**Who it is for**
- A firm that rents delivery robots to hotels and offices. They take food and small goods to a door. Guests are untrained and trolleys knock the robots about.

**Product**
- A self-driving indoor delivery robot with a cabinet of two compartments and a touch screen.

**Goods**
- 10 kg in each compartment; each takes a box of 200 × 160 × 140 mm.
- Each compartment opens and shuts by itself, and stays locked without power.
- It never presses a hand with more than 150 N.
- A hand leaning on an open, loaded compartment with 100 N must not tip the robot.
- Surfaces that touch food come out for washing without tools.

**Driving**
- 0.8 m/s on level floors; ramps of 1 in 12 and sills of 10 mm, fully loaded.
- Sees people and stairs, and stops on touching someone.
- A stop button to IEC 60947-5-1 stops wheels and compartments without software.
- A dead robot can be pushed aside by hand.

**Size and power**
- At most 550 mm wide and long, 1,200 mm high and 55 kg empty.
- Screen of at least 7 inches, between 850 and 1,100 mm up.
- 9 hours' work on a charge; full again within 7 hours.
- Fits our existing dock: 29.4 V, 6 A, contacts 113 and 131 mm above the floor.

**Upkeep**
- Battery and electronics come out on site with the robot standing.
- A damaged outer panel can be replaced singly.
- Dry interiors, wiped with a damp cloth.

**Business**
- 1,000 a year, at a middle price.
- The maker assembles and tests in house. Its regular suppliers cast, turn, extrude, stamp, mould, print, cut and fold, and build electronics.

## Design

**Sixty-eight kilograms on a ramp**

I allow 48 kg for the robot, so it weighs 68 kg loaded. Starting up a 1 in 12 ramp at 0.5 m/s² takes 68 × (9.81 × 0.083 + 0.5) = 89 N. With about 20 N of rolling drag that is 110 N. On 165 mm wheels it comes to 110 × 0.0825 / 2 = 4.5 N m each, and 0.8 m/s is 93 rpm. A bought 6.5 inch hub motor gives 8 N m and 200 rpm, so there is no reducer to buy, align or hear.

**A round base that keeps its drive wheels down**

Drive wheels at the back and castors in front would be simple. But with the axle 150 mm behind the middle of a 484 mm base, the nose sweeps a radius of 392 mm. With the wheels on the centre line it sweeps 242 mm, so the robot turns within its own width.

Wheels in the middle need castors at both ends. If the wheels were fixed, a 10 mm sill under the front castors would lift the body 10 × 156 / 273 = 5.7 mm at the axle, and the tyres would hang. So the body stands on four castors, and the drive wheels trail on a sprung swing axle that lets them drop 10.8 mm.

Each wheel's 16 mm shaft is clamped to a milled aluminium carrier. A steel twist beam ties the two carriers. The springs give 1.47 N/mm × 25 mm = 37 N each. Through levers of 114 and 66 mm that is 127 N at the tyres, or about 200 N with the axle's own weight. The pivot lies 66 mm ahead of the wheels and 42 mm up, so a forward pull adds 42/66 = 0.64 of itself to the tyre load. The ramp start then needs a friction of 110 / (200 + 70) = 0.41.

Sills are harder. The loaded front castors have 60 mm wheels and would need about 275 N × tan 48° = 305 N to climb 10 mm. At a friction of 0.6 the tyres pull 0.6 × 200 / (1 − 0.6 × 0.64) = 195 N. A fixed 75 mm wheel therefore rides 3 mm above the floor, 174 mm ahead. It meets the sill at 36°, needs about 160 N, and leaves the castors a step of some 4 mm. A second one does the same for the rear pair.

**Handing goods out without pinching**

A hinged door over the 278 mm opening would swing out about as far as a drawer travels. The guest would stoop to look into a box 370 mm above the floor, and would have to shut it. A drawer shows the goods from above and shuts itself, so I use two, each with 260 mm of stroke.

Moulded bins rest in folded aluminium carriers and lift out by their lips. Inside they measure 229 × 225 × 157 mm below and 229 × 179 × 187 mm above. The upper one is shorter so that it clears the brow of the front shell.

Each drawer runs on three-rail ball slides rated 25 kg; payload, drawer and a leaning hand come to about 22 kg. A worm gear motor gives 1 N m on a pinion of 15 mm pitch radius, which is 67 N. The loaded drawer needs some 10 N on the ramp, plus slide friction. The worm holds an open drawer unpowered, but it would also trap a hand. The steel pinion therefore sits on a slip clutch set to 1.65 N m, which is 110 N at the drawer. The rack is glass-filled nylon and runs dry. A spring-shot bolt locks each shut drawer, and a solenoid draws it.

An open drawer reaches 412 mm ahead. The leading wheel comes down under a leaning hand and shortens the tipping lever to 412 − 174 = 238 mm. The controller opens only one drawer at a time.

**A laser's view through the waist**

A scanner on the head would miss small children and low trolleys, and one in a notch in the front would see less than a half circle. I cut the robot at the waist instead. The cabinet stands on four spacers 15 mm long, and the scanner looks out between skirt and column over about 250°. A 90 N push at 900 mm puts 90 × 0.61 = 55 N m into that joint, or 220 N on each side across 248 mm. Two M6 screws a side carry that easily.

Depth cameras in brow and skirt, and sonars in the bumper, cover what the scanner's plane misses. Six downward sensors sit outside the castors' swing to catch stairs. A hollow safety edge runs round the bumper, open toward the dock.

**Steel low, aluminium high, plastic outside**

The base plate is 4.76 mm steel and the deck 3.04 mm steel, which keeps weight low. The cabinet above is aluminium sheet on 19 mm square bars. At 1,000 a year, laser cutting and bending suit these plates, since stamping dies would serve too few parts.

The covers do justify moulds. Thermoformed skins would need bosses, screw wells and laps added by hand. Shells and skirts are 3 mm ABS, split into front and rear halves so that each pulls straight off its core. A 5 mm tongue keeps the seams in line. The light ring and light frame are opal polycarbonate. The screen's fascia is PC-ABS.

**One pack, one trunk, one stop circuit**

Nine hours at a mean 60 W take 540 Wh. A pack of 24 Ah would hold 576 Wh, and a loss of 6 % of its capacity would use up the margin. The bought pack therefore holds 24 V × 33 Ah = 792 Wh, which leaves 634 Wh when a fifth is lost. Its 49 cells of 4.8 Ah weigh about 3.4 kg, so the whole pack stays at 5 kg.

The dock gives 6 A. While the robot waits there, only the touch computer with 8 W and the boards with some 4 W stay on. That is 0.5 A, so charging takes 33 / 5.5 = 6 hours plus the taper at the end.

The stop button's first contact breaks the rail that feeds the wheel contactor's coil and both drawer bridges. All four drives stop with no controller involved. Without power, resistors across the wheel windings brake by about 150 N for each m/s.

One cable trunk climbs behind the cabinet through three grommets. The wheel leads have slack for the axle's swing. Leads to the skirts and rear shell lie in loops, so that these can be drawn back before unplugging.

**Building it, and getting back in**

The base plate takes its posts, castors and swing axle first, then bumper, driver and deck. The cabinet frame goes on its spacers, followed by walls, drawers and front shell. The head is built on a bench and screwed on from below, and the rear shell closes the column.

Board shelves and battery go in last, under the two skirts, and come out the same way. The battery leaves forward after two thumb screws.

**Verdict against the brief**

- *Size:* met, at 484 × 474 × 1,070 mm, and still met at 544 mm wide and long on the larger base below.
- *Mass:* met by estimate, at 48 kg. The changes and ballast below use up the rest of the 55 kg, so the robot must be weighed with them.
- *Goods:* 10 kg each (slides rated 25 kg), box size (bins at least 229 × 179 × 157 mm inside), powered opening, locking and tool-free washing met.
- *Hand in a drawer:* met by calculation, 67 N driven and 110 N at the clutch. The clutch setting is to be tested.
- *Leaning on an open drawer:* to be tested. I estimate only about 100 N before it tips with the upper drawer out and the lower one empty, which leaves no margin; the slides need the same test. The base must grow by 30 mm all round, to 544 mm, and take all its wheels outward with it. With 369 N on the castors it then holds (100 × 0.238 + 369 × 0.03) / 0.208 = 168 N.
- *Speed and ramp:* met by calculation, at 4.5 N m of 8. With ballast, at 75 kg, it takes 4.9 N m and a friction of 0.43.
- *Sill:* to be tested. The drive wheels themselves need a friction of at least tan 28.5° = 0.54 at a crawl, so a wet sill needs a run-up. Within 0.3 m of a door frame the robot keeps to 0.06 m/s and can take none, so the tyres need a tread with a friction of 0.6 when wet, tested at that speed. At 75 kg the leading wheel needs about 160 × 536 / 467 = 184 N of the 195 N that this friction gives; if the tyres slip, the wheel springs must be stiffened.
- *Seeing people and stairs:* to be tested.
- *Stopping on touch:* missed at the back, where the edge leaves 60° open for the dock and only sonars watch; a second edge, ignored only over the last 20 mm into the dock, must close it and be tested there. It reaches 242 mm from the middle and the charging contacts only 232 mm, so these must be sprung and brought level with its face, or it holds them off the dock. Elsewhere it is met by calculation, but only on level floors and near obstacles that the robot has seen. At 0.1 m/s it would run on loaded for about 12 mm, and the edge gives 10.5 mm. It therefore slows to 0.06 m/s both ways, where rolling drag alone stops even 75 kg in 75 × 0.06² / (2 × 20) = 7 mm. Closing the edge's contact takes another 1.5 mm, which leaves 2 mm, or some 30 ms, for the contactor to drop; that must be measured. Someone unseen would be pushed on by up to 0.35 m from 0.8 m/s. This stays a miss until any gaps in the sensors' view are found and filled. On a ramp it creeps on, as below.
- *Stop button:* met on level floors once the switch is certified; on a ramp the wheels lose power but the robot creeps, as below. It needs wheel brakes that shut without power, hold it loaded on the ramp and can be released by hand. The bought switch isn't yet shown to meet IEC 60947-5-1, and must be ordered with its certificate.
- *Pushing a dead robot:* met, but only slowly: at 0.3 m/s the windings alone hold back 150 × 0.3 = 45 N, and a hard push at the head could tip it. The brakes' hand release must therefore open the windings too. It also creeps down a 1 in 12 ramp at about 0.25 m/s, as there is no parking brake.
- *Screen:* met, 8.5 inches, 965 to 1,013 mm up.
- *Running time:* not shown. The worn pack's 634 Wh cover the assumed 540 Wh, but electronics, lights and contactor alone take about 51 W, and rolling at 0.8 m/s adds 20 × 0.8 = 16 W at the tyres. Holding the wheel brakes open will take perhaps 10 W more, which with the assumed mean of 60 W makes 630 Wh. The worn pack covers that by less than 1 %, so the mean draw must be measured with brakes and ballast in before the pack is settled. Above 70 W, the lights must be dimmed or the pack enlarged.
- *Charging time, dock:* the dock's voltage, current and contact heights are met. The time is to be tested: 6 hours by calculation leave an hour for the taper, which must be timed.
- *Battery and boards:* met; the cabinet board and the screen need the rear shell off first, and the scanner both shells.
- *Single panels:* missed for one. The light frame is bonded to the front shell. It must be screwed on, and room for the screws has to be found beside its light strip. A whole light ring would be caught between base plate and deck, so it is split into a left and a right half. Each comes out sideways once both skirts and its four screws are off and its light strip is unplugged; for the left one the rear sensors' lead is unplugged too. The others can be replaced singly, though rear covers come off before front ones, and both shells before a flank.
- *Damp cloth:* met for wiping only; the 2 mm gaps round the drawers have no seal.
- *Price:* not costed; parts, moulds and assembly must be priced at 1,000 a year. Milling, gear cutting and spring coiling lie outside the regular suppliers' work and need a source.

The weakest point is a shove high on the side. Empty, the robot leans about 5° before a wheel's buffer stops it. That shifts its centre of mass, 330 mm up, by some 27 mm, and it goes over at about 471 N × (0.18 − 0.027) / 0.9 = 80 N at 900 mm. On the larger base it takes 471 × (0.21 − 0.027) / 0.9 = 96 N. What is left of the 55 kg must go in as low ballast, and sills and trolley knocks from all sides be tested with it. Opening a locked drawer without power also means unscrewing the rear shell.

The model you receive here doesn't yet have the larger base with its ballast, the wheel brakes with their hand release, the rear safety edge with its sprung contacts, or the screwed light frame. Please don't release it before they are all in and the tests named above are passed.

design.py (build123d, millimetres) builds the pieces and their assembly, and ends with product, the parts list, where each made piece names the folder of its shop programs. Its other words: bodies: what moves as one, the first standing still; joins: how the copies of a body hold; joints: a tree, each at 0 in the pose drawn; after: joints that move first; holds_by: the pair that keeps a setting, or hand, or load; stops: copies that meet at the end of a range; couples: gears, screws, belts and cables; followers: pushed along until they touch; rolls: how it runs on the floor; springs: their two ends; cables: drawn only; order: each copy with the way it comes from, and how far; show: about six seconds of the product at work; along: threaded on before the wire is fixed; carries: the load of its use; yearly: how many are made in a year; spec: the ratings, loads, sizes and flows of such a product; drives: what moves each axis; tools: tool points with their payload. Part 1 of 4:

FILE: design.py
"""Indoor delivery robot: a differential base on a sprung swing axle and four castors, two powered drawers and a tilted touch head."""
import math
from functools import cache

from build123d import *


# ---------------------------------------------------------------- stock and fasteners
STEEL_PLATE, THICK, SHEET, THIN = 4.76, 3.04, 2.28, 1.52  # sheet gauges
BAR, WIDE_BAR, HANGER_BAR, TALL_BAR = 19.05, 31.75, 38.1, 44.45
WALL, THIN_WALL = 3, 2.5  # mouldings
INSIDE_R, THIN_INSIDE_R, ROOT_R = 1.5, 1.25, 1  # inside corners of those walls, and the roots of ribs
DRAFT = 1.5
M3_CLEAR, M4_CLOSE, M4_CLEAR, M6_CLEAR = 3.4, 4.3, 4.5, 6.6
TAPPING_D, TAPPING_PILOT, TAPPING_CLEAR, BOSS_D = 3.5, 2.8, 4, 7.5
PRESS_NUTS = {3: (4.2, 6.3, 1.5), 4: (5.4, 7.9, 2), 6: (8.7, 11, 4)}  # thread: hole, body, height
WASHER_T, SET_SCREW_L, CLIP_HOLE = 1.6, 6, 4.8
PIN_D, PIN_L, PIN_OUT, PIN_AT, PIN_HOLE = 4, 16, 3, 5.3, 4.2  # two spring pins locate the foot of each square bar
DOWEL_FIT = 0.02  # holes for ISO 2338 dowels are reamed this much under where they are pressed in, and over where they slip
CIRCLIP_T, GROOVE_D, GROOVE_W = 1, 11.5, 1.1  # DIN 471
STANDOFF_D, STANDOFF_H = 4.2, 10
GROMMET_HOLE, GROMMET_BORE = 25, 19
BOARD_T, BOARD_CORNER = 1.6, 3

# ---------------------------------------------------------------- skin
BAND_Z, BAND_FOOT_R, BAND_R = 36, 222, 230
RING_Z, RING_R = 84, 231.5
SKIRT_Z, SKIRT_TOP = 96, 284
SKIRT_ROWS = [(228, 228), (226, 225), (224, 221), (224, 220), (227, 227), (228, 228), (228, 228)]  # radius and reach to the front, in even steps upward
COLUMN_Z = 296  # the scanner looks out between skirt and column
COLUMN_ROWS = [(COLUMN_Z, 228, 228, 228, 2), (980, 205, 192, 220, 2.42)]  # z, half width, front, rear, fullness of the front
SPLIT = 0.3  # half the seam between front and rear halves
LAP, LAP_SKIN, LAP_PLAY = 5, 1.4, 0.2  # the front halves' tongues lie behind the rear halves' skin
FINGER, FINGER_ZS = 8, (620, 700, 780, 880)  # fingers on the rear halves grip those tongues from inside
RIBS, RIB_Z, RIB_TOP = [(60, 204), (100, 187)], 350, 810  # in the rear shell: x, y of the crest
FACE_Y = -150
LEDGE_Z, LEDGE_SLOPE, BROW_Z, BROW_SLOPE, FACE_BLEND = 343, 15, 840, 30, 10
FRAME_HALF, FRAME_Z, FRAME_TOP, FRAME_ARCH, FRAME_CORNER, FRAME_W, FRAME_DEEP = 151, 348, 835, 1900, 26, 12, 9
OPENING_INSET, OPENING_LEAD = FRAME_W - THIN_WALL - 0.3, 1  # the shell's opening, behind the light frame, and its lead-in
DOOR_SEAM, DOOR_GAP, DOOR_PROUD, DOOR_DEEP = 596, 2, 2, 10
FLANK_FOOT, FLANK_CROWN, FLANK_TOP, FLANK_CORNER, FLANK_LIP = 120, 66, 560, 60, 8
SEAM_Z, SEAM_TILT, SEAM_GAP = 919, 12.5, 1.5
HEAD_Y, HEAD_Z, HEAD_TILT, HEAD_FULL = -41, 968, 25, 2.7
SEAT_W = -22  # the bowl's floor, below the joint of bowl and fascia
CAP_ROWS = [(0, 0, 207, 202, 225.5), (8, 1.2, 204, 199.5, 217), (20, 3.8, 191, 183, 189)]  # height, tilt, half width, front, rear
CAP_FULL = 2.36
CAP_BLEND_Y = -60  # inside, the corner at the lip is sharp ahead of this and the one at the seat behind it, so each is rounded there
CAP_LIP, CAP_LIP_DEEP, CAP_LIP_T, CAP_GATE_X = (203.2, 198, 220.4), 4, 1.6, 198.5  # it enters both shells: half width, front, rear
BOWL_ROWS = [(0, 182, 165, 229), (-9, 181, 164, 227), (-12, 178, 158, 220), (SEAT_W, 160, 110, 165)]  # height, half width, front, rear
BOWL_BLEND = (0.15, 0.25)  # shares of the two walls that the blend inside its rim takes
FASCIA_H, FASCIA_EDGE = 9, 7.5
SCREEN_V, SCREEN_W, SCREEN_H = 36, 186, 112
READER_V, READER_W, READER_H = -66, 60, 44
EYE_W, EYE_H, EYE_DEEP, EYE_PITCH = 72, 18, 37, 90  # camera windows
BROW_EYE, SKIRT_EYE = (-187, 850), (-229, 213)  # y of the face, z
BROW_DIP, BROW_SLOT_Z, BROW_SLOT_H = 30, 856.5, 14  # the brow's camera looks down, and sees a stair from 0.55 m ahead of the castors
MOUNT_KNEE, MOUNT_TAB, MOUNT_SCREW_X, MOUNT_SCREW_DROP, MOUNT_PORT = 17, 22, 60, 15, 12  # its bracket
SONAR_Z, SONAR_D, SONAR_ANGLES = 62, 16, (-40, -20, 0, 20, 40)
SONAR_SEAT_Z, SONAR_SEAT_W, SONAR_SEAT_DRAFT = 49, 26, 0.5  # upright seats in the sloping band
REAR_ANGLES = (160, 180, 200)  # a sonar, the dock's receiver and a sonar
# The band's hollow safety edge gives 10.5 before the light ring meets anything. It is open toward the dock; its lead leaves at EDGE_LEAD
EDGE_Z, EDGE_TOP, EDGE_R, EDGE_WALL, EDGE_ARC, EDGE_LEAD = 73, 83, 242, 1.2, 300, 135
SEAM = Plane((0, 0, SEAM_Z)).rotated((SEAM_TILT, 0, 0))
HEAD = Plane((0, HEAD_Y, HEAD_Z)).rotated((HEAD_TILT, 0, 0))
GLASS_W = FASCIA_H - THIN_WALL

# ---------------------------------------------------------------- chassis
WHEEL_D, WHEEL_W, TRACK = 165, 45, 360
AXLE_Z, AXLE_D, AXLE_FLAT, AXLE_END, AXLE_COLLAR = WHEEL_D / 2, 16, 6.5, 114, 22
CASTOR_D, CASTOR_W, CASTOR_TREAD, CASTOR_H, CASTOR_TRAIL, CASTOR_STEM = 60, 54, 18.5, 70, 22, 15
FRONT_CASTOR, REAR_CASTOR = (80, -139), (83, 134)
RISER_L, RISER_SCREW, RISER_TURNS = 60, 20, (30, 90)  # the blocks over the front and the rear castors
LEADER_D, LEADER_W, LEADER_H, LEADER_PLATE, LEADER_HOLES = 75, 25, 86, 56, 44
LEADER_YS = (-174, 130)  # two wheels ride 3 above the floor: each lifts its pair of castors onto a sill, and the first bears a hand on an open drawer
PLATE_R, PLATE_Z = 210, CASTOR_H + BAR
PLATE_TOP = PLATE_Z + STEEL_PLATE
RIM_SCREW_R, RIM_SCREW_ANGLES, RIM_BOSS, RIM_RIB, RIM_LUG = 203, (-165, -120, -60, -12, 12, 60, 120, 165), 12, 40, 12
CLIFF_R, CLIFF_ANGLES, CLIFF_D, CLIFF_HEAD, CLIFF_EAR = 211, (-45, -8, 8, 45, 172, 188), 12, 4, 19  # outside the castors' swing
POST_X, POST_Y, SHELF_POST_Y, POST_L = 105, 165, 75, 185
POST_CLEAR_Z, POST_TAP_Z = (150, 225), (120, 255)
FRONT_POST_X, FRONT_POST_Y, SKIRT_SCREW_Z = 160, -124, (190, 245)  # with the rear skirt off, a driver reaches these screws over the wheels
END_THREAD = 16
DECK_R, DECK_Z = 221, PLATE_TOP + POST_L
DECK_TOP = DECK_Z + THICK
# The body stands on four castors. The drive wheels trail on a swing axle: two sprung carriers, tied by a twist beam against roll.
# The pivot lies ahead of the wheels and above the floor, so that a forward pull presses the tyres down by 0.64 of itself
CARRIER_X, PIVOT_Y, PIVOT_Z, PIVOT_D, PIVOT_L, PIVOT_NOSE = 133, -66, 42, 12, 300, 14
CARRIER_TOP, CARRIER_NOSE, CARRIER_STEP, CARRIER_TAIL = AXLE_Z - AXLE_FLAT, PIVOT_Y - PIVOT_NOSE, 27, 64
BUSH_D, BUSH_L, BUSH_FLANGE, BUSH_T = 14, 12, 20, 1
CLIP_AT, HANGER_GAP = 34.2, 0.8  # from the shaft's end to its circlip, which leaves the carrier 0.45 of end play wherever the hanger stands
CLAMP_L, CLAMP_H, CLAMP_GAP, CLAMP_SCREWS = 48, 25.4, 0.5, (17, 32)  # the clamp bridges the shaft, and its screws are tightened to 9 N m
DOWEL_D, DOWEL_L, DOWEL_DEEP = 4, 16, 10  # two dowels square each clamp, and so its wheel, to the carrier
BEAM_W, BEAM_SCREW = 25, 8
HANGER_X, HANGER_Y, HANGER_L, HANGER_SCREW = PIVOT_L / 2 - CLIP_AT - CIRCLIP_T - HANGER_GAP - BAR / 2, HANGER_BAR / 2 - PIVOT_NOSE, 59, 12
DROOP_D, DROOP_L, DROOP_HOLE, DROOP_R, DROOP_ANGLES = 8, 24, 16, 20, (50, 52.5)  # a pin in the carrier and a wider hole in the hanger, about the pivot, end the droop
SPRING_Y, SPRING_D, SPRING_WIRE, SPRING_COILS, SPRING_FREE, SPRING_L = 48, 26, 2, 8, 67, 42  # 37 N each; with the axle's weight the tyres bear 200 N
SPRING_Z, SPRING_SEAT_D, SPRING_SEAT = PLATE_Z - SPRING_L, 26.6, 3
BUFFER_D, BUFFER_H, BUFFER_STUD = 20, 30, 10  # it hangs in the spring, guides it and ends the bump
NOTCH_X, NOTCH_W, WHEEL_WELL = 84, 66, 184  # room in the plate for axle clamp, cable and wheel
BATTERY, BATTERY_Y = (160, 170, 120), -35
COVER_W, COVER_SCREW_X, PAD_T = 76, 26, 2  # the pad is 3 thick when free
COVER_FOOT, THUMB_OUT, COVER_HEEL, HOOK_OUT, HOOK_D, HOOK_H = 30, 20, 22, 13.5, 5, 6  # thumb screws hold its foot in front; its heel slides under two shoulder screws
BATTERY_SLIDE, BATTERY_LIFT = 16, 15  # off the shoulder screws, then over the light ring's bosses, on its way out to the front
WHEEL_CLIP, WHEEL_CLIP_H = (91, 39), 35
DRIVER, DRIVER_Y = (150, 97, 31), 128
FUSE_AT, CONTACTOR_AT, EAR_PITCH = (119, -102), (134, 115), 52
SHELF_Y, SHELF_L, SHELF_DROP = (POST_Y + SHELF_POST_Y) / 2, 113, 16
POWER_BOARD, POWER_HOLES = (150, 90), (140, 80)
SCANNER_Y, SCANNER_W, SCANNER_TURRET, SCANNER_HOLES = -165, 70, 50, 56
SPACER_D, SPACER_L, SPACER_X, SPACER_YS = 15, 15, 124, (-72, 100)
TRUNK_Y, TRUNK_CLIP_Z = 182, (450, 690)
CONTACT_Z, CONTACT_L, CONTACT_W, CONTACT_PITCH, CONTACT_SCREWS = 122, 70, 9, 18, 40
LIMITER_D, LIMITER_HEAD, LIMITER_T, TERMINAL_T, TERMINAL_L, TERMINAL_BARREL, WAVE_T = 5, 8, 1, 0.75, 15, 3.3, 0.5  # each contact screw clamps metal only
BLOCK_FACE, BLOCK_W, BLOCK_H, BLOCK_DEEP, BLOCK_PITCH = 227, 90, 38, 24, 110
PANEL_X, PANEL_Y, PANEL_Z, PANEL_WELL, SOCKET_HOLE, SWITCH_HOLE = 42, 212, 185, 30, 16.2, 20.2
VENT_Z, VENT_L, VENT_W, VENT_PITCH, VENT_COUNT = 248, 36, 4, 10, 15

# ---------------------------------------------------------------- cabinet
FLOOR_Z = DECK_TOP + SPACER_L
FLOOR_TOP = FLOOR_Z + THICK
UPRIGHT_L, UPRIGHT_YS, UPRIGHT_TAP_Z = 530, (-45, 100), (335, 520, 572, 757)
TOP_Z = FLOOR_TOP + UPRIGHT_L
TOP_TOP = TOP_Z + THICK
WALL_X, WALL_FRONT, WALL_BACK = 139, -139, 150
WALL_OUT = WALL_X + SHEET
UPRIGHT_X = WALL_OUT + BAR / 2
MID_Z = 586
TAB_W = 24
FRONT_TABS = [(168, -128, 320), (160, -120, 852)]  # x, y of the tab's face, z of the screw: floor, then top deck
REAR_TABS = [(110, 183, 320), (112, 160, 862)]
FLANK_TAB_X, FLANK_SCREW_Y, FLANK_SCREW_Z = 206, 35, 325
STAY_Z, STAY_DROP, STAY_HALF, STAY_GAP = UPRIGHT_TAP_Z[1], 13, 50, 0.5
WELL_D = 12
STOP_Y, STOP_Z, STOP_WELL = 192, 915, 76  # the mushroom stands 10 proud of the shell, with 18 round it for fingers
STOP_HOLE, STOP_KEY_W, STOP_KEY_R = 22.3, 3.2, 12.95  # IEC 60947-5-1, with its key notch
SPEAKER_X, SPEAKER_Z, SPEAKER_W, SPEAKER_CUT, SPEAKER_HOLES = 76, 870, 40, 37, 33
SIDE_GROMMET = (160, -80)
CABINET_BOARD, CABINET_HOLES, CABINET_BOARD_Y = (120, 80), (110, 70), -20
DRAWER_ZS, STROKE = (366, 603), 260
SLIDE_HS, SLIDE_L, SLIDE_T, SLIDE_BALL, SLIDE_UP = (35, 28, 21), 300, 1, 3.2, 22
SLIDE_DEEP = 12.7 + 0.3  # the slides take a side space of 12.7 to 13.5
CABINET_RAIL_HOLES, DRAWER_RAIL_HOLES = (37, 165, 261), (35, 150, 265)
TRAY_X, TRAY_BACK, TRAY_SIDE, TRAY_FRONT = WALL_X - SLIDE_DEEP, 147, 55, 172
TRAY_END, TRAY_END_HALF, TRAY_END_H = 109, 118, 200  # the back plate closes the opening while the drawer is out
FRONT_SCREW_X, FRONT_SCREW_UP = 95, (30, 155)
BIN_W, BIN_CORNER, BIN_DRAFT, BIN_FOOT_Y = 234, 20, 1, -14
BINS = [(230, 160, BIN_FOOT_Y), (184, 190, -37)]  # length, height, y of the middle; the upper one is shorter, so that it comes out from under the brow
BIN_GRIP, BIN_FOOT, BIN_FOOT_H, BIN_GATE = 4, 79, 2, 5.4  # each lifts out by two lips; a rim under its floor drops into the carrier
# A sprung bolt behind the back wall drops into a tongue of each shut drawer, and a solenoid draws it
LOCK_X, LOCK_UP, LOCK_CASE, LOCK_FOOT, LOCK_PITCH, BOLT_W, BOLT_THROW = -120, 46, (52, 26, 16), 1.5, 36, 8, 10
TONGUE_END, TONGUE_H, TONGUE_PLAY = 171, 18, 1
PUSH_X, PUSH_UP, PUSH_D = 30, 100, 12  # with no power and the rear shell unscrewed, one hand pulls the bolt's knob and a rod pushes the drawer open against its clutch
MODULE, TEETH, BACKLASH, FACE_W = 1.5, 20, 0.25, 6
PITCH_R = MODULE * TEETH / 2
PINION_Y, PINION_UP, PINION_LEAD = -97, 73, 0.8
# The slip clutch, from the gear motor's face: 600 N on a fibre washer slip at 1.65 N m, which is 110 N at the drawer
HUB_D, HUB_START, HUB_FACE, HUB_END, SET_SCREW_Z, SLEEVE_D, SLEEVE_PLAY = 20, 1.3, 7.6, 17.1, 4.5, 12, 0.04
LINING_T, DISC_D, DISC_T, DISC_FITTED = 0.5, 25, 0.7, 0.95  # the disc spring is 1.6 high when free
PINION_START = HUB_FACE + LINING_T
PINION_END = PINION_START + FACE_W
CIRCLIP_Z = PINION_END + DISC_FITTED
GUARD_UP, GUARD_IN, RELIEF = (62, 190), 13, 3
RACK_GAPS, RACK_FOOT, RACK_PAD, RACK_W, RACK_SCREW_UP, RACK_SCREW_YS = range(-4, 57), 43, 3, 7, 48, (-90, 20, 135)
RACK_GATE_Y, RACK_GATE_HOLE = 34, 6  # a hole in the carrier clears the vestige of the rack's gate
MOTOR_BOX, MOTOR_END, MOTOR_CAN, MOTOR_SHAFT, MOTOR_OUT, MOTOR_THREAD = (58, 40, 33), 18, (31.5, 52), 8, 15, 8
MOTOR_HOLES = [(x, y) for x in (-35, 13) for y in (-15, 15)]
MESH_SET = 1.5  # the motor plate slides this far up or down in its slots
MOTOR_X, MOTOR_MID = WALL_OUT + SHEET, MOTOR_END - MOTOR_BOX[0] / 2
MOTOR_PLATE_W, MOTOR_PLATE_EDGE, MOTOR_PLATE_HOLES = 56, 7, [(-109, -6), (-47, 21), (25, 21)]  # all ahead of the flank, where a straight driver reaches them
LUG_Y, LUG_T, LUG_H = PINION_Y - MOTOR_PLATE_HOLES[-1][1] + 4 / 2 + STROKE, 3, 9  # on the rack; it meets the last of those screws, which is longer, and ends the stroke
FLAG_Y, FLAG_W, FLAG_UP, SWITCH_PITCH, SWITCH_EAR = 142, 6, 72, 19, 160
SWITCH_UP, SWITCH_LEAD = 68, 1.5  # the flag cuts the beam this far before the drawer's stop
BRACKET_X, BRACKET_VS, BRACKET_FOOT_YS, BRACKET_TOE, BRACKET_SCREW_X, BRACKET_SCREW_YS = 115, (-58, 108), (-25, 80), 178, 166, (10, 66)
NECK_SCREW_X, NECK_SCREW_VS = 60, (-42, 95)
NECK_W, NECK_H, NECK_SPARE = 124, 56, 6  # a hand reaches the touch computer's sockets through bracket, cap and bowl
BOWL_GATE_V, GATE_NOTCH_D = SCREEN_V - NECK_H / 2 - 5, 12  # a notch in the cap's window clears the vestige of the bowl's gate
HEAD_PORTS, HEAD_PORT_V, HEAD_PORT_H = (-39, -13, 13, 39), -10, 8
FASCIA_SCREWS = [(s * x, v) for x, v in ((85, -85), (138, -25), (70, 128)) for s in (-1, 1)]
FASCIA_SEAT = -10
MODULE_T = 12  # depth of touch computer and code reader
SCREEN_SCREWS = [(s * x, v) for x, v in ((43, READER_V), (110, SCREEN_V - 42), (110, SCREEN_V + 42)) for s in (-1, 1)]
ANTENNAS = [(-143, 25, 90), (143, 25, 90), (0, 135, 0)]  # place and turn on the bowl's floor, clear of both metal brackets

UP, DOWN = (Align.CENTER, Align.CENTER, Align.MIN), (Align.CENTER, Align.CENTER, Align.MAX)
X, Y, Z = Vector(1, 0, 0), Vector(0, 1, 0), Vector(0, 0, 1)
SIDES = (-1, 1)


# ---------------------------------------------------------------- shapes that several pieces share
def slope(degrees):
    return math.tan(math.radians(degrees))


def around(radius, degrees, z=0):
    """A point at an angle from straight ahead."""
    return Vector(radius * math.sin(math.radians(degrees)), -radius * math.cos(math.radians(degrees)), z)


def grid(width, length, y=0):
    return [(s * width / 2, y + t * length / 2) for t in SIDES for s in SIDES]


def pointing(at, way):
    return Plane(Vector(at), z_dir=way).location


def pin(at, way, d, length):
    return Solid.make_cylinder(d / 2, length, Plane(Vector(at), z_dir=way))


def peg(at, way, d, length, draft=DRAFT):
    """A drafted round, d across at its tip, that grows along way."""
    return Solid.make_cone(d / 2, d / 2 + length * slope(draft), length, Plane(Vector(at), z_dir=way))


def pilot(at, way, length):
    """A drafted hole for a thread-forming screw, from its mouth."""
    return peg(at, way, TAPPING_PILOT + 0.1, length, -0.55)


def boss(at, way, length=45):
    """A cored screw boss, from its tip toward the wall that carries it."""
    return peg(at, way, BOSS_D, length, 0.7).cut(pilot(at, way, length))


def less_rounded(hollow, features, radius):
    """A hollow less the ribs or wells that stand on its walls, rounded at their roots."""
    rest = hollow.cut(*features).solid()
    return rest.fillet(radius, [edge for face in rest.faces() for wire in face.inner_wires() for edge in wire.edges()])


def holes(points, d):
    """Round holes in the sketch at hand."""
    with Locations(*points):
        Circle(d / 2, mode=Mode.SUBTRACT)


def plan_points(half, front, rear, full=2.0):
    """An ellipse behind, and a fuller one in front."""
    points = []
    for k in range(32):
        c, s = math.cos(k * math.pi / 16), math.sin(k * math.pi / 16)
        reach, n = (front, full) if s < 0 else (rear, 2)
        points.append(Vector(c, s) * (abs(c / half) ** n + abs(s / reach) ** n) ** (-1 / n))
    return points


def closed(points):
    return Wire([Edge.make_spline(points, periodic=True, parameters=list(range(len(points) + 1)))])


def plan(plane, half, front, rear, full=2.0, inset=0):
    return closed([plane.from_local_coords(p) for p in plan_points(half - inset, front - inset, rear - inset, full)])


def tapered(first, second):
    """A drafted prism between two placed sketches."""
    return Solid.make_loft([first.face().outer_wire(), second.face().outer_wire()], ruled=True)


def rounded(width, height, radius):
    with BuildSketch() as shape:
        RectangleRounded(width, height, radius)
    return shape.sketch


def oblong(width, height):
    with BuildSketch() as shape:
        Rectangle(width, height)
    return shape.sketch


def slot(width, height):
    with BuildSketch() as shape:
        SlotOverall(width, height)
    return shape.sketch


def across(y, x=0, z=0):
    """An upright plane at y, seen from the front."""
    return Plane((x, y, z), x_dir=X, z_dir=-Y)


def folded(path, t):
    """The section of a strip that is bent along path, its middle line; the inside radius is t."""
    points = [Vector(*p) for p in path]
    ways = [(b - a).normalized() for a, b in zip(points, points[1:])]
    left, right, corners = [], [], []
    for p, a, b in zip(points, [ways[0], *ways], [*ways, ways[-1]]):
        out = Z.cross(a + b) * (t / 2 / (1 + a.dot(b)))
        left.append(p + out)
        right.append(p - out)
        if abs(turn := a.cross(b).Z) > 1e-6:
            corners += [(p + out, t if turn > 0 else 2 * t), (p - out, 2 * t if turn > 0 else t)]
    with BuildSketch() as section:
        Polygon(*right, *left[::-1], align=None)
        for corner, radius in corners:
            fillet(section.vertices().sort_by_distance(corner)[0], radius)
    return section.sketch


def flange(at, way, width, height, t):
    """A flange bent up from a plate on z = 0. at: the middle of its outer face."""
    with BuildPart() as part:
        with BuildSketch(Plane(Vector(*at), x_dir=way, z_dir=way.cross(Z))):
            add(folded([(-3 * t, t / 2), (-t / 2, t / 2), (-t / 2, height)], t))
        extrude(amount=width / 2, both=True)
    return part.part


# ---------------------------------------------------------------- the skin's bodies
SKIRT_STEP = (SKIRT_TOP - SKIRT_Z) / (len(SKIRT_ROWS) - 1)


@cache
def skirt(inset=0):
    return Solid.make_loft([plan(Plane.XY.offset(SKIRT_Z + k * SKIRT_STEP), r, front, r, inset=inset) for k, (r, front) in enumerate(SKIRT_ROWS)])


def column_half(z):
    (z0, half0, *_), (z1, half1, *_) = COLUMN_ROWS
    return half0 + (half1 - half0) * (z - z0) / (z1 - z0)


@cache
def column(inset=0):
    """The upper body, run on past both ends."""
    ends = [[p + Z * z for p in plan_points(half - inset, front - inset, rear - inset, full)] for z, half, front, rear, full in COLUMN_ROWS]
    return Solid.make_loft([closed([a + (b - a) * f for a, b in zip(*ends)]) for f in (-0.08, 1.08)], ruled=True)


@cache
def faced_column(inset=0):
    """The column with ledge, flat face and brow cut into its front."""
    y, reach = FACE_Y + inset, 110
    ledge = LEDGE_Z - inset * slope(45 - LEDGE_SLOPE / 2)
    brow = BROW_Z + inset * slope(45 - BROW_SLOPE / 2)
    with BuildPart() as body:
        add(column(inset))
        with BuildSketch(Plane.YZ) as recess:
            Polygon((y - reach, ledge - reach * slope(LEDGE_SLOPE)), (y, ledge), (y, brow), (y - reach, brow + reach * slope(BROW_SLOPE)), align=None)
            fillet(recess.vertices().group_by(Axis.X)[-1], 6 + inset)
        extrude(amount=300, both=True, mode=Mode.SUBTRACT)
        rim = [e for e in body.edges() if e.geom_type == GeomType.BSPLINE and e.bounding_box().max.Y < y + 1]
        fillet(rim, FACE_BLEND - inset)
    return body.part


def tongue(body):
    """What a front half reaches into the rear one; its inner face is a lead-in."""
    ring = body(LAP_SKIN + LAP_PLAY).split(across(-SPLIT), Keep.BOTTOM).split(across(LAP - SPLIT))
    return ring.cut(body(WALL - 2 * LAP_PLAY).moved(Pos(0, 2 * LAP + 1, 0)))


def rebate(body):
    room = body(LAP_SKIN).split(across(LAP + SPLIT))
    return room.fillet(LAP_SKIN / 2, room.faces().sort_by(Axis.Y)[-1].edges().filter_by(lambda edge: edge.bounding_box().size.Z > LAP))


def lap_ribs(rows):
    """rows: half width, z. Level ribs that run out into a rear half's wall."""
    return [tapered(across(LAP + SPLIT, s * half, z) * oblong(2 * FINGER, 1.7), across(70, s * half, z) * oblong(2 * FINGER + 1.6, 4.4)) for half, z in rows for s in SIDES]


def lap_fingers(rows):
    """The ends of those ribs, which reach forward behind the tongue."""
    wide = FINGER - WALL - LAP_PLAY
    return [tapered(across(2 * SPLIT, x := s * (half - FINGER + wide / 2), z) * oblong(wide - 0.6, 1.5), across(LAP + SPLIT, x, z) * oblong(wide, 1.7)) for half, z in rows for s in SIDES]


def door_outline(inset):
    """The lit outline, or a line that far inside it."""
    with BuildSketch() as shape:
        with Locations((0, FRAME_Z + inset)):
            Rectangle(2 * (FRAME_HALF - inset), FRAME_TOP, align=(Align.CENTER, Align.MIN))
        with Locations((0, FRAME_TOP - FRAME_ARCH)):
            Circle(FRAME_ARCH - inset, mode=Mode.INTERSECT)
        fillet(shape.vertices(), FRAME_CORNER - inset)
    return shape.sketch


def flank_outline(out):
    """The arch of a flank, or a line that far outside it; it runs on below the column."""
    lean, below = (FLANK_FOOT - FLANK_CROWN) / (FLANK_TOP - COLUMN_Z), 60
    side = out * math.hypot(1, lean)
    foot, crown = FLANK_FOOT + side + below * lean, FLANK_CROWN + side - out * lean
    with BuildSketch() as shape:
        Polygon((-foot, COLUMN_Z - below), (foot, COLUMN_Z - below), (crown, FLANK_TOP + out), (-crown, FLANK_TOP + out), align=None)
        fillet(shape.vertices().group_by(Axis.Y)[-1], FLANK_CORNER + out)
    return shape.sketch


@cache
def arch(out, side=1):
    """That arch as a drafted prism through one side of the column."""
    return tapered(Plane.YZ.offset(side * 170) * flank_outline(out + 0.5), Plane.YZ.offset(side * 260) * flank_outline(out - 0.9))


def eye_plane(eye, dip=0):
    """The plane of a camera window's flange."""
    way = Vector(0, -1, -slope(dip)).normalized()
    return Plane(Vector(0, *eye) - way * EYE_DEEP, x_dir=X, z_dir=way)


def eye_opening(y, z, height):
    shape = slot(EYE_W + 2, height)
    return tapered(across(y - 30, z=z) * shape, across(y + EYE_DEEP + 5, z=z) * shape)


CAMERA_T, WINDOW_T = 12, 2
MOUNT = eye_plane(BROW_EYE, BROW_DIP).offset(-WINDOW_T - CAMERA_T - THIN)  # the back of the brow camera's bracket
MOUNT_SCREWS = [MOUNT.from_local_coords((s * MOUNT_SCREW_X, -MOUNT_KNEE, THIN / 2)) - Z * MOUNT_SCREW_DROP - Y * THIN / 2 for s in SIDES]
EYE_SCREWS = [(s * EYE_PITCH / 2, 0) for s in SIDES]


# Wells in the back: x, y of the floor's inner face, z, width inside, hole
SKIRT_WELLS = [(s * POST_X, POST_Y + BAR / 2, z, WELL_D, M4_CLEAR) for z in POST_TAP_Z for s in SIDES]
PANEL_WELLS = [(x, PANEL_Y, PANEL_Z, PANEL_WELL, hole) for x, hole in ((-PANEL_X, SOCKET_HOLE), (PANEL_X, SWITCH_HOLE))]
SHELL_WELLS = [(s * x, y, z, WELL_D, M4_CLEAR) for x, y, z in REAR_TABS for s in SIDES]
STOP_WELLS = [(0, STOP_Y - WALL, STOP_Z, STOP_WELL, STOP_HOLE)]


def wells(rows, inset):
    """The hollows of those wells, grown by inset into their walls."""
    cups = [peg((x, y + WALL - inset, z), Y, d + 1.6 * inset, 70, 2) for x, y, z, d, _ in rows]
    return [cup.fillet(INSIDE_R + inset / 2, cup.edges().sort_by(Axis.Y)[:1]) for cup in cups]


def well_holes(rows):
    return [pin((x, y - 1, z), Y, hole, WALL + 2) for x, y, z, _, hole in rows]


def vents(x, z, count, pitch, length, width):
    """Upright slots through the back."""
    with BuildPart() as slots:
        with BuildSketch(across(170, x, z)):
            with GridLocations(pitch, 0, count, 1):
                SlotOverall(length, width, rotation=90)
        extrude(amount=-70)
    return slots.part


def head_loft(rows, ruled=True):
    return Solid.make_loft([plan(Plane.XY.offset(w), half, front, rear, HEAD_FULL) for w, half, front, rear in rows], ruled=ruled)


CAP = SEAM.offset(SEAM_GAP / 2)
SEAT = Plane(CAP.location.inverse() * HEAD.offset(SEAT_W).location)  # the bowl's floor, as the cap sees it


@cache
def dome(inset=0):
    """The cap's body: from the column's rim up to the head's seat."""
    sections = []
    for (height, tilt, *sizes), (down, side) in zip(CAP_ROWS, ((0, 1), (0.6, 0.9), (0.95, 0.4))):
        sections.append(plan(Plane((0, 0, height - down * inset)).rotated((tilt, 0, 0)), *sizes, CAP_FULL, side * inset))
    return Solid.make_loft([*sections, plan(SEAT.offset(-inset), *BOWL_ROWS[-1][1:], HEAD_FULL, 0.55 * inset)])


# ---------------------------------------------------------------- mouldings
def band_radius(z):
    return BAND_FOOT_R + (BAND_R - BAND_FOOT_R) * (z - BAND_Z) / (RING_Z - BAND_Z)


def seat_radius(z):
    return band_radius(EDGE_Z) - (EDGE_Z - z) * slope(SONAR_SEAT_DRAFT)


def sonar_seats(inset):
    """They bulge from the band and run out under the safety edge, so that the sensors look level."""
    low, wide = SONAR_SEAT_Z + inset, SONAR_SEAT_W - 2 * inset
    drum = Solid.make_cone(seat_radius(low) - inset, seat_radius(RING_Z) - inset, RING_Z - low, Plane.XY.offset(low))
    strip = tapered(Plane((0, -BAND_R, low)) * oblong(wide, 30), Plane((0, -BAND_R, RING_Z)) * oblong(wide + 2 * (RING_Z - low) * slope(DRAFT), 30))
    return [drum & strip.rotate(Axis.Z, angle) for angle in (*SONAR_ANGLES, *REAR_ANGLES)]


SONARS = [(around(band_radius(EDGE_Z), a, SONAR_Z), around(1, a)) for a in (*SONAR_ANGLES, *REAR_ANGLES)]
EDGE_MID = (EDGE_Z + EDGE_TOP) / 2
BAND_HOLES = [*[(at, way, SONAR_D) for at, way in SONARS], (around(band_radius(EDGE_MID), EDGE_LEAD, EDGE_MID), around(1, EDGE_LEAD), 5)]
RIM_SCREWS = [around(RIM_SCREW_R, a) for a in RIM_SCREW_ANGLES]


def band_wells(inset):
    return [peg(p + Z * (PLATE_Z - THIN_WALL + inset), -Z, 8.5 + 1.6 * inset, PLATE_Z - BAND_Z - THIN_WALL + inset) for p in RIM_SCREWS]


def make_bumper_band(drilled=True):
    with BuildPart() as band:
        with BuildSketch(Plane.XZ) as section:
            Polygon((0, BAND_Z), (BAND_FOOT_R, BAND_Z), (BAND_R, RING_Z), (0, RING_Z), align=None)
            fillet(section.vertices().sort_by_distance((BAND_FOOT_R, BAND_Z, 0))[0], 2)
        revolve(axis=Axis.Z)
        add(sonar_seats(0))
        add(Solid.make_cone(BAND_FOOT_R - WALL, BAND_R - WALL, RING_Z - BAND_Z, Plane.XY.offset(BAND_Z)), mode=Mode.SUBTRACT)
        add(sonar_seats(WALL), mode=Mode.SUBTRACT)
        for angle in RIM_SCREW_ANGLES:  # a rib ties each screw well to the wall
            for z, t in ((BAND_Z, 2.4), (BAND_Z + RIM_RIB, 1.5)):
                with BuildSketch(Plane(around(RIM_SCREW_R, angle, z), x_dir=around(1, angle))):
                    Rectangle(band_radius(z) - RIM_SCREW_R - 2, t, align=(Align.MIN, Align.CENTER))
            loft(ruled=True)
        add(band_wells(THIN_WALL))
        add(band_wells(0), mode=Mode.SUBTRACT)
        add([pin(p + Z * BAND_Z, Z, TAPPING_CLEAR, RING_Z) for p in RIM_SCREWS], mode=Mode.SUBTRACT)
        if drilled:
            add([pin(at + way * 2, -way, d, 8) for at, way, d in BAND_HOLES], mode=Mode.SUBTRACT)
    return band.part


RING_LIP_R = SKIRT_ROWS[0][0] - WALL - 0.8


def ring_pilots():
    return [pilot(p + Z * PLATE_TOP, Z, RIM_BOSS) for p in RIM_SCREWS]


def half_ring(side):
    """A whole ring would be caught between base plate and deck; a half comes out sideways."""
    under, inner = SKIRT_Z - THIN_WALL, RING_LIP_R - 2.2
    with BuildPart() as ring:
        with BuildSketch(Plane.XZ):
            Polygon((RING_R - 3, RING_Z), (RING_R - 0.5, RING_Z), (RING_R, under), (RING_R, SKIRT_Z), (RING_LIP_R, SKIRT_Z), (RING_LIP_R - 0.6, SKIRT_Z + 4), (inner + 0.2, SKIRT_Z + 4),
                    (inner, SKIRT_Z), (inner, under), (RING_R - 3.2, under), align=None)
        revolve(axis=Axis.Z)
        for angle in RIM_SCREW_ANGLES:  # lugs that lie on the base plate
            with BuildSketch(Plane(around(RIM_SCREW_R - 7, angle, SKIRT_Z), x_dir=around(1, angle))):
                RectangleRounded(inner - RIM_SCREW_R + 10, RIM_LUG, 2, align=(Align.MIN, Align.CENTER))
            extrude(amount=PLATE_TOP - SKIRT_Z)
        add([peg(p + Z * (PLATE_TOP + RIM_BOSS), -Z, BOSS_D, RIM_BOSS, 0.7) for p in RIM_SCREWS])
        add(ring_pilots(), mode=Mode.SUBTRACT)
        split(bisect_by=Plane.YZ.offset(side * SPLIT), keep=Keep.TOP if side > 0 else Keep.BOTTOM)
    return ring.part


def make_left_ring():
    return half_ring(1)


def make_right_ring():
    return half_ring(-1)


def make_front_skirt():
    bosses = [boss((s * FRONT_POST_X, FRONT_POST_Y - BAR / 2, z), -Y, 30) for z in SKIRT_SCREW_Z for s in SIDES]
    bosses += [boss(eye_plane(SKIRT_EYE).from_local_coords(at), -Y) for at in EYE_SCREWS]
    with BuildPart() as part:
        add(skirt())
        add(skirt(WALL).cut(*bosses), mode=Mode.SUBTRACT)
        split(bisect_by=across(-SPLIT))
        add(tongue(skirt))
        add(eye_opening(*SKIRT_EYE, EYE_H + 2), mode=Mode.SUBTRACT)
    return part.part


def make_rear_skirt():
    # Charging block, socket, switch and vents
    rows = SKIRT_WELLS + PANEL_WELLS
    fingers = [(SKIRT_ROWS[k][0], SKIRT_Z + k * SKIRT_STEP) for k in (1, 3, 5)]
    bosses = [boss((s * BLOCK_PITCH / 2, BLOCK_FACE - BLOCK_DEEP, CONTACT_Z), Y) for s in SIDES]
    with BuildPart() as part:
        add(skirt())
        add(less_rounded(skirt(WALL), wells(rows, WALL), INSIDE_R).cut(*bosses, *lap_ribs(fingers)), mode=Mode.SUBTRACT)
        split(bisect_by=across(SPLIT), keep=Keep.BOTTOM)
        add(rebate(skirt), mode=Mode.SUBTRACT)
        add(lap_fingers(fingers))
        add([*wells(rows, 0), vents(0, VENT_Z, VENT_COUNT, VENT_PITCH, VENT_L, VENT_W)], mode=Mode.SUBTRACT)
        add(well_holes(rows), mode=Mode.SUBTRACT)
        with BuildSketch(across(POST_Y, z=CONTACT_Z)):
            RectangleRounded(BLOCK_W + 2, BLOCK_H + 2, 9)
        extrude(amount=-80, mode=Mode.SUBTRACT)
    return part.part


def make_front_shell():
    bosses = [boss((s * x, y, z), -Y) for x, y, z in FRONT_TABS for s in SIDES] + [boss(at, -Y) for at in MOUNT_SCREWS]
    with BuildPart() as part:
        add(faced_column())
        add(faced_column(WALL).cut(*bosses), mode=Mode.SUBTRACT)
        split(bisect_by=across(-SPLIT))
        add(tongue(column))
        split(bisect_by=Plane.XY.offset(COLUMN_Z))
        split(bisect_by=SEAM.offset(-SEAM_GAP / 2), keep=Keep.BOTTOM)
        add([arch(0.5, s) for s in SIDES], mode=Mode.SUBTRACT)
        with BuildSketch(across(FACE_Y - 1)):
            add(door_outline(OPENING_INSET))
        extrude(amount=-WALL - 2, mode=Mode.SUBTRACT)
        chamfer(part.faces().filter_by(Plane.XZ).sort_by(Axis.Y)[0].inner_wires()[0].edges(), OPENING_LEAD)
        add(eye_opening(BROW_EYE[0], BROW_SLOT_Z, BROW_SLOT_H), mode=Mode.SUBTRACT)
    return part.part


def make_rear_shell():
    # Screw wells, the stop button's well and two speaker grilles
    rows = SHELL_WELLS + STOP_WELLS
    fingers = [(column_half(z), z) for z in FINGER_ZS]
    middle, long = (RIB_Z + RIB_TOP) / 2, RIB_TOP - RIB_Z
    ribs = [tapered(across(y, s * x, middle) * oblong(1.6, long), across(y + 30, s * x, middle) * oblong(2.4, long + 30)) for x, y in RIBS for s in SIDES]
    with BuildPart() as part:
        add(column())
        add(less_rounded(column(WALL), [*wells(rows, WALL), *ribs], ROOT_R).cut(*lap_ribs(fingers)), mode=Mode.SUBTRACT)
        split(bisect_by=across(SPLIT), keep=Keep.BOTTOM)
        add(rebate(column), mode=Mode.SUBTRACT)
        add(lap_fingers(fingers))
        split(bisect_by=Plane.XY.offset(COLUMN_Z))
        split(bisect_by=SEAM.offset(-SEAM_GAP / 2), keep=Keep.BOTTOM)
        add([arch(0.5, s) for s in SIDES], mode=Mode.SUBTRACT)
        add([*wells(rows, 0), *(vents(s * SPEAKER_X, SPEAKER_Z, 5, 7, 34, 3) for s in SIDES)], mode=Mode.SUBTRACT)
        add(well_holes(rows), mode=Mode.SUBTRACT)
        with BuildSketch(across(STOP_Y + 1, z=STOP_Z)):
            Rectangle(STOP_KEY_W, STOP_KEY_R, align=(Align.CENTER, Align.MIN))
        extrude(amount=WALL + 2, mode=Mode.SUBTRACT)
    return part.part


FLANK_STEP = WALL + 0.6  # its lip lies this far in, behind both shells


def flank_cone(inset):
    """The column's side, which is round there."""
    (z0, r0, *_), (z1, r1, *_) = COLUMN_ROWS
    below = 100
    return Solid.make_cone(r0 - inset + below * (r0 - r1) / (z1 - z0), r1 - inset, z1 - z0 + below, Plane((0, 0, z0 - below), x_dir=-X, z_dir=Z))


def make_flank():
    bosses = [boss((FLANK_TAB_X, s * FLANK_SCREW_Y, FLANK_SCREW_Z), X, 30) for s in SIDES]
    with BuildPart() as part:
        add(arch(FLANK_LIP) & flank_cone(FLANK_STEP))
        add(arch(0) & flank_cone(0))
        add((arch(-THIN_WALL) & flank_cone(WALL)).fuse(flank_cone(FLANK_STEP + 2.2)).cut(*bosses), mode=Mode.SUBTRACT)
        split(bisect_by=Plane.XY.offset(COLUMN_Z))
        add(Solid.make_box(FLANK_TAB_X, 2 * FLANK_SCREW_Y + 20, 20, Plane((0, -FLANK_SCREW_Y - 10, FLANK_SCREW_Z - 10))), mode=Mode.SUBTRACT)
    return part.part


def make_light_frame():
    front, back, sleeve = FACE_Y - THIN_WALL, FACE_Y + FRAME_DEEP, FRAME_W - THIN_WALL
    with BuildPart() as part:
        add(tapered(across(FACE_Y) * door_outline(0), across(front) * door_outline(0.1)))
        fillet(part.faces().sort_by(Axis.Y)[0].edges(), 1.2)
        add(tapered(across(FACE_Y) * door_outline(sleeve), across(back) * door_outline(sleeve + 0.2)))
        fillet(part.faces().filter_by(Plane.XZ).sort_by(Axis.Y)[1].inner_wires()[0].edges(), ROOT_R)
        add(tapered(across(front) * door_outline(FRAME_W), across(back) * door_outline(FRAME_W - 0.25)), mode=Mode.SUBTRACT)
    return part.part


def front_outline(level, inset):
    """The lower (0) or upper (1) half of the opening."""
    way = 1 if level else -1
    with BuildSketch() as shape:
        add(door_outline(FRAME_W + DOOR_GAP + inset))
        split(bisect_by=Plane((0, DOOR_SEAM + way * (DOOR_GAP / 2 + inset), 0), z_dir=Y * way))
        fillet(shape.vertices().group_by(Axis.Y)[0 if level else -1], max(2 - inset, INSIDE_R + 0.25))
    return shape.sketch


def drawer_front(level):
    face = FACE_Y - DOOR_PROUD
    with BuildPart() as part:
        add(tapered(across(face) * front_outline(level, 0.25), across(face + DOOR_DEEP) * front_outline(level, 0)))
        fillet(part.faces().sort_by(Axis.Y)[0].edges(), 1)
        add(tapered(across(face + WALL) * front_outline(level, WALL + 0.2), across(face + DOOR_DEEP) * front_outline(level, WALL)), mode=Mode.SUBTRACT)
        fillet(part.faces().filter_by(Plane.XZ).sort_by(Axis.Y)[1].edges(), INSIDE_R)
        add([boss((s * FRONT_SCREW_X, WALL_FRONT, DRAWER_ZS[level] + up), -Y, WALL_FRONT - face - WALL) for up in FRONT_SCREW_UP for s in SIDES])
    return part.part


def make_lower_front():
    return drawer_front(0)


def make_upper_front():
    return drawer_front(1)


def bin_body(level, inset):
    length, height, y = BINS[level]
    grow = height * slope(BIN_DRAFT)
    with BuildPart() as body:
        with BuildSketch(Plane((0, y - BIN_FOOT_Y, inset))):
            RectangleRounded(BIN_W - 2 * inset, length - 2 * inset, BIN_CORNER - inset)
        with BuildSketch(Plane((0, y - BIN_FOOT_Y, height))):
            RectangleRounded(BIN_W + 2 * (grow - inset), length + 2 * (grow - inset), BIN_CORNER + grow - inset)
        loft(ruled=True)
        fillet(body.faces().sort_by(Axis.Z)[0].edges(), 8 - inset)
    return body.part


def drawer_bin(level):
    # Its foot lies about the origin
    length, height, y = BINS[level]
    with BuildPart() as part:
        add(bin_body(level, 0))
        with BuildSketch(Plane((0, y - BIN_FOOT_Y, height))):
            RectangleRounded(BIN_W + 2 * (height * slope(BIN_DRAFT) + BIN_GRIP), length - 4 * BIN_CORNER, 3)
        extrude(amount=-THIN_WALL)
        add(bin_body(level, THIN_WALL), mode=Mode.SUBTRACT)
        with BuildSketch():
            RectangleRounded(BIN_FOOT, BIN_FOOT, 8)
            RectangleRounded(BIN_FOOT - 3, BIN_FOOT - 3, 6.5, mode=Mode.SUBTRACT)
            Circle(BIN_GATE / 2)
        extrude(amount=-BIN_FOOT_H)
    return part.part


def make_bin():
    return drawer_bin(0)


def make_upper_bin():
    return drawer_bin(1)


RACK_LINE = PINION_UP - PITCH_R
RACK_ROOT = RACK_LINE - 1.25 * MODULE


def make_rack():
    # x runs along the drawer and y up from its underside
    pitch, top = math.pi * MODULE, RACK_PAD + RACK_W
    first, last = PINION_Y + pitch * (RACK_GAPS[0] - 0.5), PINION_Y + pitch * RACK_GAPS[-1]
    gap = (pitch + BACKLASH) / 4
    low, high = gap - 1.25 * MODULE * slope(20), gap + MODULE * slope(20)
    with BuildPart() as part:
        with BuildSketch():
            Polygon((first, RACK_FOOT), (last, RACK_FOOT), (last, RACK_ROOT), (first, RACK_ROOT), align=None)
        extrude(amount=RACK_PAD)
        with BuildSketch(Plane.XY.offset(RACK_PAD)):
            Polygon((first, RACK_FOOT), (last, RACK_FOOT), (last, RACK_LINE + MODULE), (first, RACK_LINE + MODULE), align=None)
            with Locations(*[(PINION_Y + k * pitch, RACK_LINE) for k in RACK_GAPS]):
                Polygon((-low, -1.25 * MODULE), (low, -1.25 * MODULE), (high, MODULE), (-high, MODULE), align=None, mode=Mode.SUBTRACT)
        extrude(amount=RACK_W)
        with BuildSketch(Plane.XY.offset(top)):  # a thin flange is left under the teeth
            with Locations(((first + last) / 2, RACK_ROOT - 2.2)):
                Rectangle(last - first + 10, 20, align=(Align.CENTER, Align.MAX))
        extrude(amount=THIN_WALL - top, taper=DRAFT, mode=Mode.SUBTRACT)
        fillet(part.edges().filter_by(Axis.X).group_by(Axis.Z)[1].sort_by(Axis.Y)[-1], THIN_INSIDE_R)
        with BuildSketch():  # the lug that ends the stroke
            Polygon((LUG_Y, RACK_FOOT), (LUG_Y + LUG_T, RACK_FOOT), (LUG_Y + LUG_T, RACK_ROOT - 1), (LUG_Y, RACK_ROOT - 1), align=None)
        extrude(amount=LUG_H)
        add([pin((y, RACK_SCREW_UP, 0), Z, M3_CLEAR, THIN_WALL) for y in RACK_SCREW_YS], mode=Mode.SUBTRACT)
    return part.part


def cup_corners(part):
    """Of a flanged cup that opens downward: where its wall meets the flange outside, and its top inside."""
    _, rim, ceiling, _ = part.faces().filter_by(Plane.XY).sort_by(Axis.Z)
    return rim.inner_wires().sort_by(SortBy.LENGTH)[-1].edges() + ceiling.edges()


def make_camera_window():
    """Its flange lies on z = 0, and it looks along +z."""
    with BuildPart() as part:
        add(tapered(slot(EYE_W + 1.2, EYE_H + 1.2), Plane.XY.offset(EYE_DEEP) * slot(EYE_W, EYE_H)))
        fillet(part.faces().sort_by(Axis.Z)[-1].edges(), 2)
        with BuildSketch():
            RectangleRounded(EYE_PITCH + 12, EYE_H + 4, 4)
            holes(EYE_SCREWS, TAPPING_CLEAR)
        extrude(amount=-WINDOW_T)
        add(tapered(Plane.XY.offset(-WINDOW_T) * slot(EYE_W - 2.8, EYE_H - 2.8), Plane.XY.offset(EYE_DEEP - WINDOW_T) * slot(EYE_W - 4, EYE_H - 4)), mode=Mode.SUBTRACT)
        fillet(cup_corners(part), WINDOW_T / 2)
    return part.part

def make_contact_block():
    # Its flange lies on z = 0, and the contacts on its top
    with BuildPart() as part:
        add(tapered(rounded(BLOCK_W + 1, BLOCK_H + 1, 8.5), Plane.XY.offset(BLOCK_DEEP) * rounded(BLOCK_W, BLOCK_H, 8)))
        fillet(part.faces().sort_by(Axis.Z)[-1].edges(), 2)
        with BuildSketch():
            RectangleRounded(BLOCK_PITCH + 12, BLOCK_H + 4, 4)
            holes([(s * BLOCK_PITCH / 2, 0) for s in SIDES], TAPPING_CLEAR)
        extrude(amount=-THIN_WALL)
        add(tapered(Plane.XY.offset(-THIN_WALL) * rounded(BLOCK_W - 4, BLOCK_H - 4, 6), Plane.XY.offset(BLOCK_DEEP - THIN_WALL) * rounded(BLOCK_W - 5, BLOCK_H - 5, 5.5)), mode=Mode.SUBTRACT)
        fillet(cup_corners(part), THIN_INSIDE_R)
        add([pin((x, y, 0), Z, LIMITER_D + 0.2, BLOCK_DEEP) for x, y in grid(CONTACT_SCREWS, CONTACT_PITCH)], mode=Mode.SUBTRACT)
    return part.part


NECK_SCREWS = [(s * NECK_SCREW_X, v) for v in NECK_SCREW_VS for s in SIDES]


def cap_lip(low, high, inset, draft):
    """A prism on the lip's outline, which is that far in at the rim and narrows upward by draft."""
    return Solid.make_loft([plan(Plane.XY.offset(z), *CAP_LIP, CAP_FULL, inset + z * slope(draft)) for z in (low, high)], ruled=True)


def make_cap(drilled=True):
    """Its rim lies on z = 0."""
    hollow = cap_lip(-CAP_LIP_DEEP, 80, CAP_LIP_T, DRAFT).cut(peg((CAP_GATE_X, 0, -CAP_LIP_DEEP), Z, 6, 30))
    front, rear = (hollow & dome(WALL)).split(across(CAP_BLEND_Y), Keep.BOTH)
    front = front.fillet(THIN_INSIDE_R, front.edges().filter_by(GeomType.BSPLINE).sort_by(Axis.Y)[:2].sort_by(Axis.Z)[-1:])
    rear = rear.fillet(INSIDE_R, rear.faces().filter_by(GeomType.PLANE).sort_by(Axis.Z)[-1].edges().filter_by(GeomType.BSPLINE))
    with BuildPart() as part:
        add(dome())
        add(cap_lip(-CAP_LIP_DEEP, 0, 0, -3))
        fillet(part.faces().filter_by(Plane.XY).sort_by(Axis.Z)[1].inner_wires()[0].edges(), THIN_INSIDE_R)
        add([front, rear, hollow.split(Plane.XY, Keep.BOTTOM)], mode=Mode.SUBTRACT)
        with BuildSketch(Plane(SEAT.from_local_coords((0, SCREEN_V, 0)))):
            RectangleRounded(NECK_W + NECK_SPARE, NECK_H + NECK_SPARE, 11)
            with Locations((0, BOWL_GATE_V - SCREEN_V)):
                Circle(GATE_NOTCH_D / 2)
        extrude(amount=15, both=True, mode=Mode.SUBTRACT)
        if drilled:
            add([pin(SEAT.from_local_coords((x, v, 1)), -SEAT.z_dir, TAPPING_CLEAR, WALL + 2) for x, v in NECK_SCREWS], mode=Mode.SUBTRACT)
    return part.part


def bowl_rows(inset):
    return [(w + up * inset, half - side * inset, front - side * inset, rear - side * inset) for (w, half, front, rear), up, side in zip(BOWL_ROWS, (0, 0.5, 0.9, 1), (1, 1, 0.6, 0.3))]


def bowl_body(inset):
    return head_loft(bowl_rows(inset))


def bowl_hollow():
    """Its corner under the rim is blended, from a little way along each wall."""
    rim, corner, *lower = bowl_rows(THIN_WALL)
    toward = lambda first, second, share: [a + (b - a) * share for a, b in zip(first, second)]
    above, below = toward(corner, rim, BOWL_BLEND[0]), toward(corner, lower[0], BOWL_BLEND[1])
    blend = head_loft([above, toward(corner, toward(above, below, 0.5), 0.5), below], ruled=False)
    return head_loft([rim, above]).fuse(blend, head_loft([below, *lower]))


def bowl_wells(inset):
    return [peg((x, v, FASCIA_SEAT - THIN_WALL + inset), -Z, 8.5 + 1.6 * inset, FASCIA_SEAT - THIN_WALL + inset - SEAT_W) for x, v in FASCIA_SCREWS]


def make_head_bowl():
    bosses = [peg((x, v, FASCIA_SEAT), -Z, BOSS_D, FASCIA_SEAT - SEAT_W, 0.7) for x, v in NECK_SCREWS]
    with BuildPart() as part:
        add(bowl_body(0))
        add(less_rounded(bowl_hollow(), [*bosses, *bowl_wells(THIN_WALL)], THIN_INSIDE_R), mode=Mode.SUBTRACT)
        add(bowl_wells(0), mode=Mode.SUBTRACT)
        with BuildSketch(Plane.XY.offset(SEAT_W)):
            with Locations(*FASCIA_SCREWS):
                Circle(TAPPING_CLEAR / 2)
            with Locations(*NECK_SCREWS):
                Circle(TAPPING_PILOT / 2)
            with Locations((0, SCREEN_V)):
                RectangleRounded(NECK_W, NECK_H, 8)
        extrude(amount=-SEAT_W, mode=Mode.SUBTRACT)
    return part.part


def fascia_body(inset):
    with BuildPart() as body:
        add(head_loft([(w, *[size - inset - w * slope(DRAFT) for size in BOWL_ROWS[0][1:]]) for w in (0, FASCIA_H - inset)]))
        fillet(body.faces().sort_by(Axis.Z)[-1].edges(), FASCIA_EDGE - inset)
    return body.part


def fascia_windows():
    """For the screen and the code reader, bevelled toward the glass."""
    top = FASCIA_H + 1
    return [tapered(Plane((0, v, GLASS_W - 0.5)) * rounded(w - 0.6, h - 0.6, 3), Plane((0, v, top)) * rounded(w + 4, h + 4, 5)) for v, w, h in ((SCREEN_V, SCREEN_W, SCREEN_H), (READER_V, READER_W, READER_H))]


def make_fascia():
    with BuildPart() as part:
        add(fascia_body(0))
        add(fascia_body(THIN_WALL), mode=Mode.SUBTRACT)
        add(fascia_windows(), mode=Mode.SUBTRACT)
        add([boss((x, v, FASCIA_SEAT), Z, GLASS_W - FASCIA_SEAT) for x, v in FASCIA_SCREWS])
        add([boss((x, v, GLASS_W - MODULE_T), Z, MODULE_T) for x, v in SCREEN_SCREWS])
    return part.part


# ---------------------------------------------------------------- sheet metal
NUT_HOLE, SMALL_NUT_HOLE = PRESS_NUTS[4][0], PRESS_NUTS[3][0]
REAR_POSTS = [(s * POST_X, y) for y in (SHELF_POST_Y, POST_Y) for s in SIDES]
FRONT_POSTS = [(s * FRONT_POST_X, FRONT_POST_Y) for s in SIDES]
POSTS = FRONT_POSTS + REAR_POSTS
CASTORS = [(s * x, y) for x, y in (FRONT_CASTOR, REAR_CASTOR) for s in SIDES]
LEADER_SCREWS = [at for y in LEADER_YS for at in grid(LEADER_HOLES, LEADER_HOLES, y)]
WHEEL_CLIPS = [(s * WHEEL_CLIP[0], WHEEL_CLIP[1]) for s in SIDES]
RISERS = [Location((x, y, CASTOR_H), (0, 0, math.copysign(RISER_TURNS[y > 0], x))) for x, y in CASTORS]
RISER_SCREWS = [(riser * Pos(s * RISER_SCREW, 0)).position - Z * CASTOR_H for riser in RISERS for s in SIDES]
HANGER_SCREWS = grid(2 * HANGER_X, 2 * HANGER_SCREW, PIVOT_Y + HANGER_Y)
BEAM_SCREWS = [(s * CARRIER_X + t * BEAM_SCREW, 0) for s in SIDES for t in SIDES]
CLIFFS = [around(CLIFF_R, a) for a in CLIFF_ANGLES]
SPACERS = [(s * SPACER_X, y) for y in SPACER_YS for s in SIDES]
UPRIGHTS = [(s * UPRIGHT_X, y) for y in UPRIGHT_YS for s in SIDES]
COVER_HALF = BATTERY[1] / 2 + 1 + THIN
COVER_SCREWS = [(s * COVER_SCREW_X, BATTERY_Y - COVER_HALF - THUMB_OUT) for s in SIDES]
HOOK_SCREWS = [(s * COVER_SCREW_X, BATTERY_Y + COVER_HALF + HOOK_OUT) for s in SIDES]
DRIVER_SCREWS = grid(DRIVER[0] - 12, DRIVER[1] - 30, DRIVER_Y)
EAR_SCREWS = [Vector(*at) + way * (s * EAR_PITCH / 2) for at, way in ((FUSE_AT, X), (CONTACTOR_AT, Y)) for s in SIDES]
SCANNER_SCREWS = grid(SCANNER_HOLES, SCANNER_HOLES, SCANNER_Y)
TOP_GROMMETS = [(0, TRUNK_Y), *[(s * SIDE_GROMMET[0], SIDE_GROMMET[1]) for s in SIDES]]
BRACKET_W = SEAT_W - WALL - SHEET / 2
BRACKET_FEET = [(s * BRACKET_SCREW_X, y) for y in BRACKET_SCREW_YS for s in SIDES]


def pin_places(bars):
    return [(x + s * PIN_AT, y + s * PIN_AT) for x, y in bars for s in SIDES]
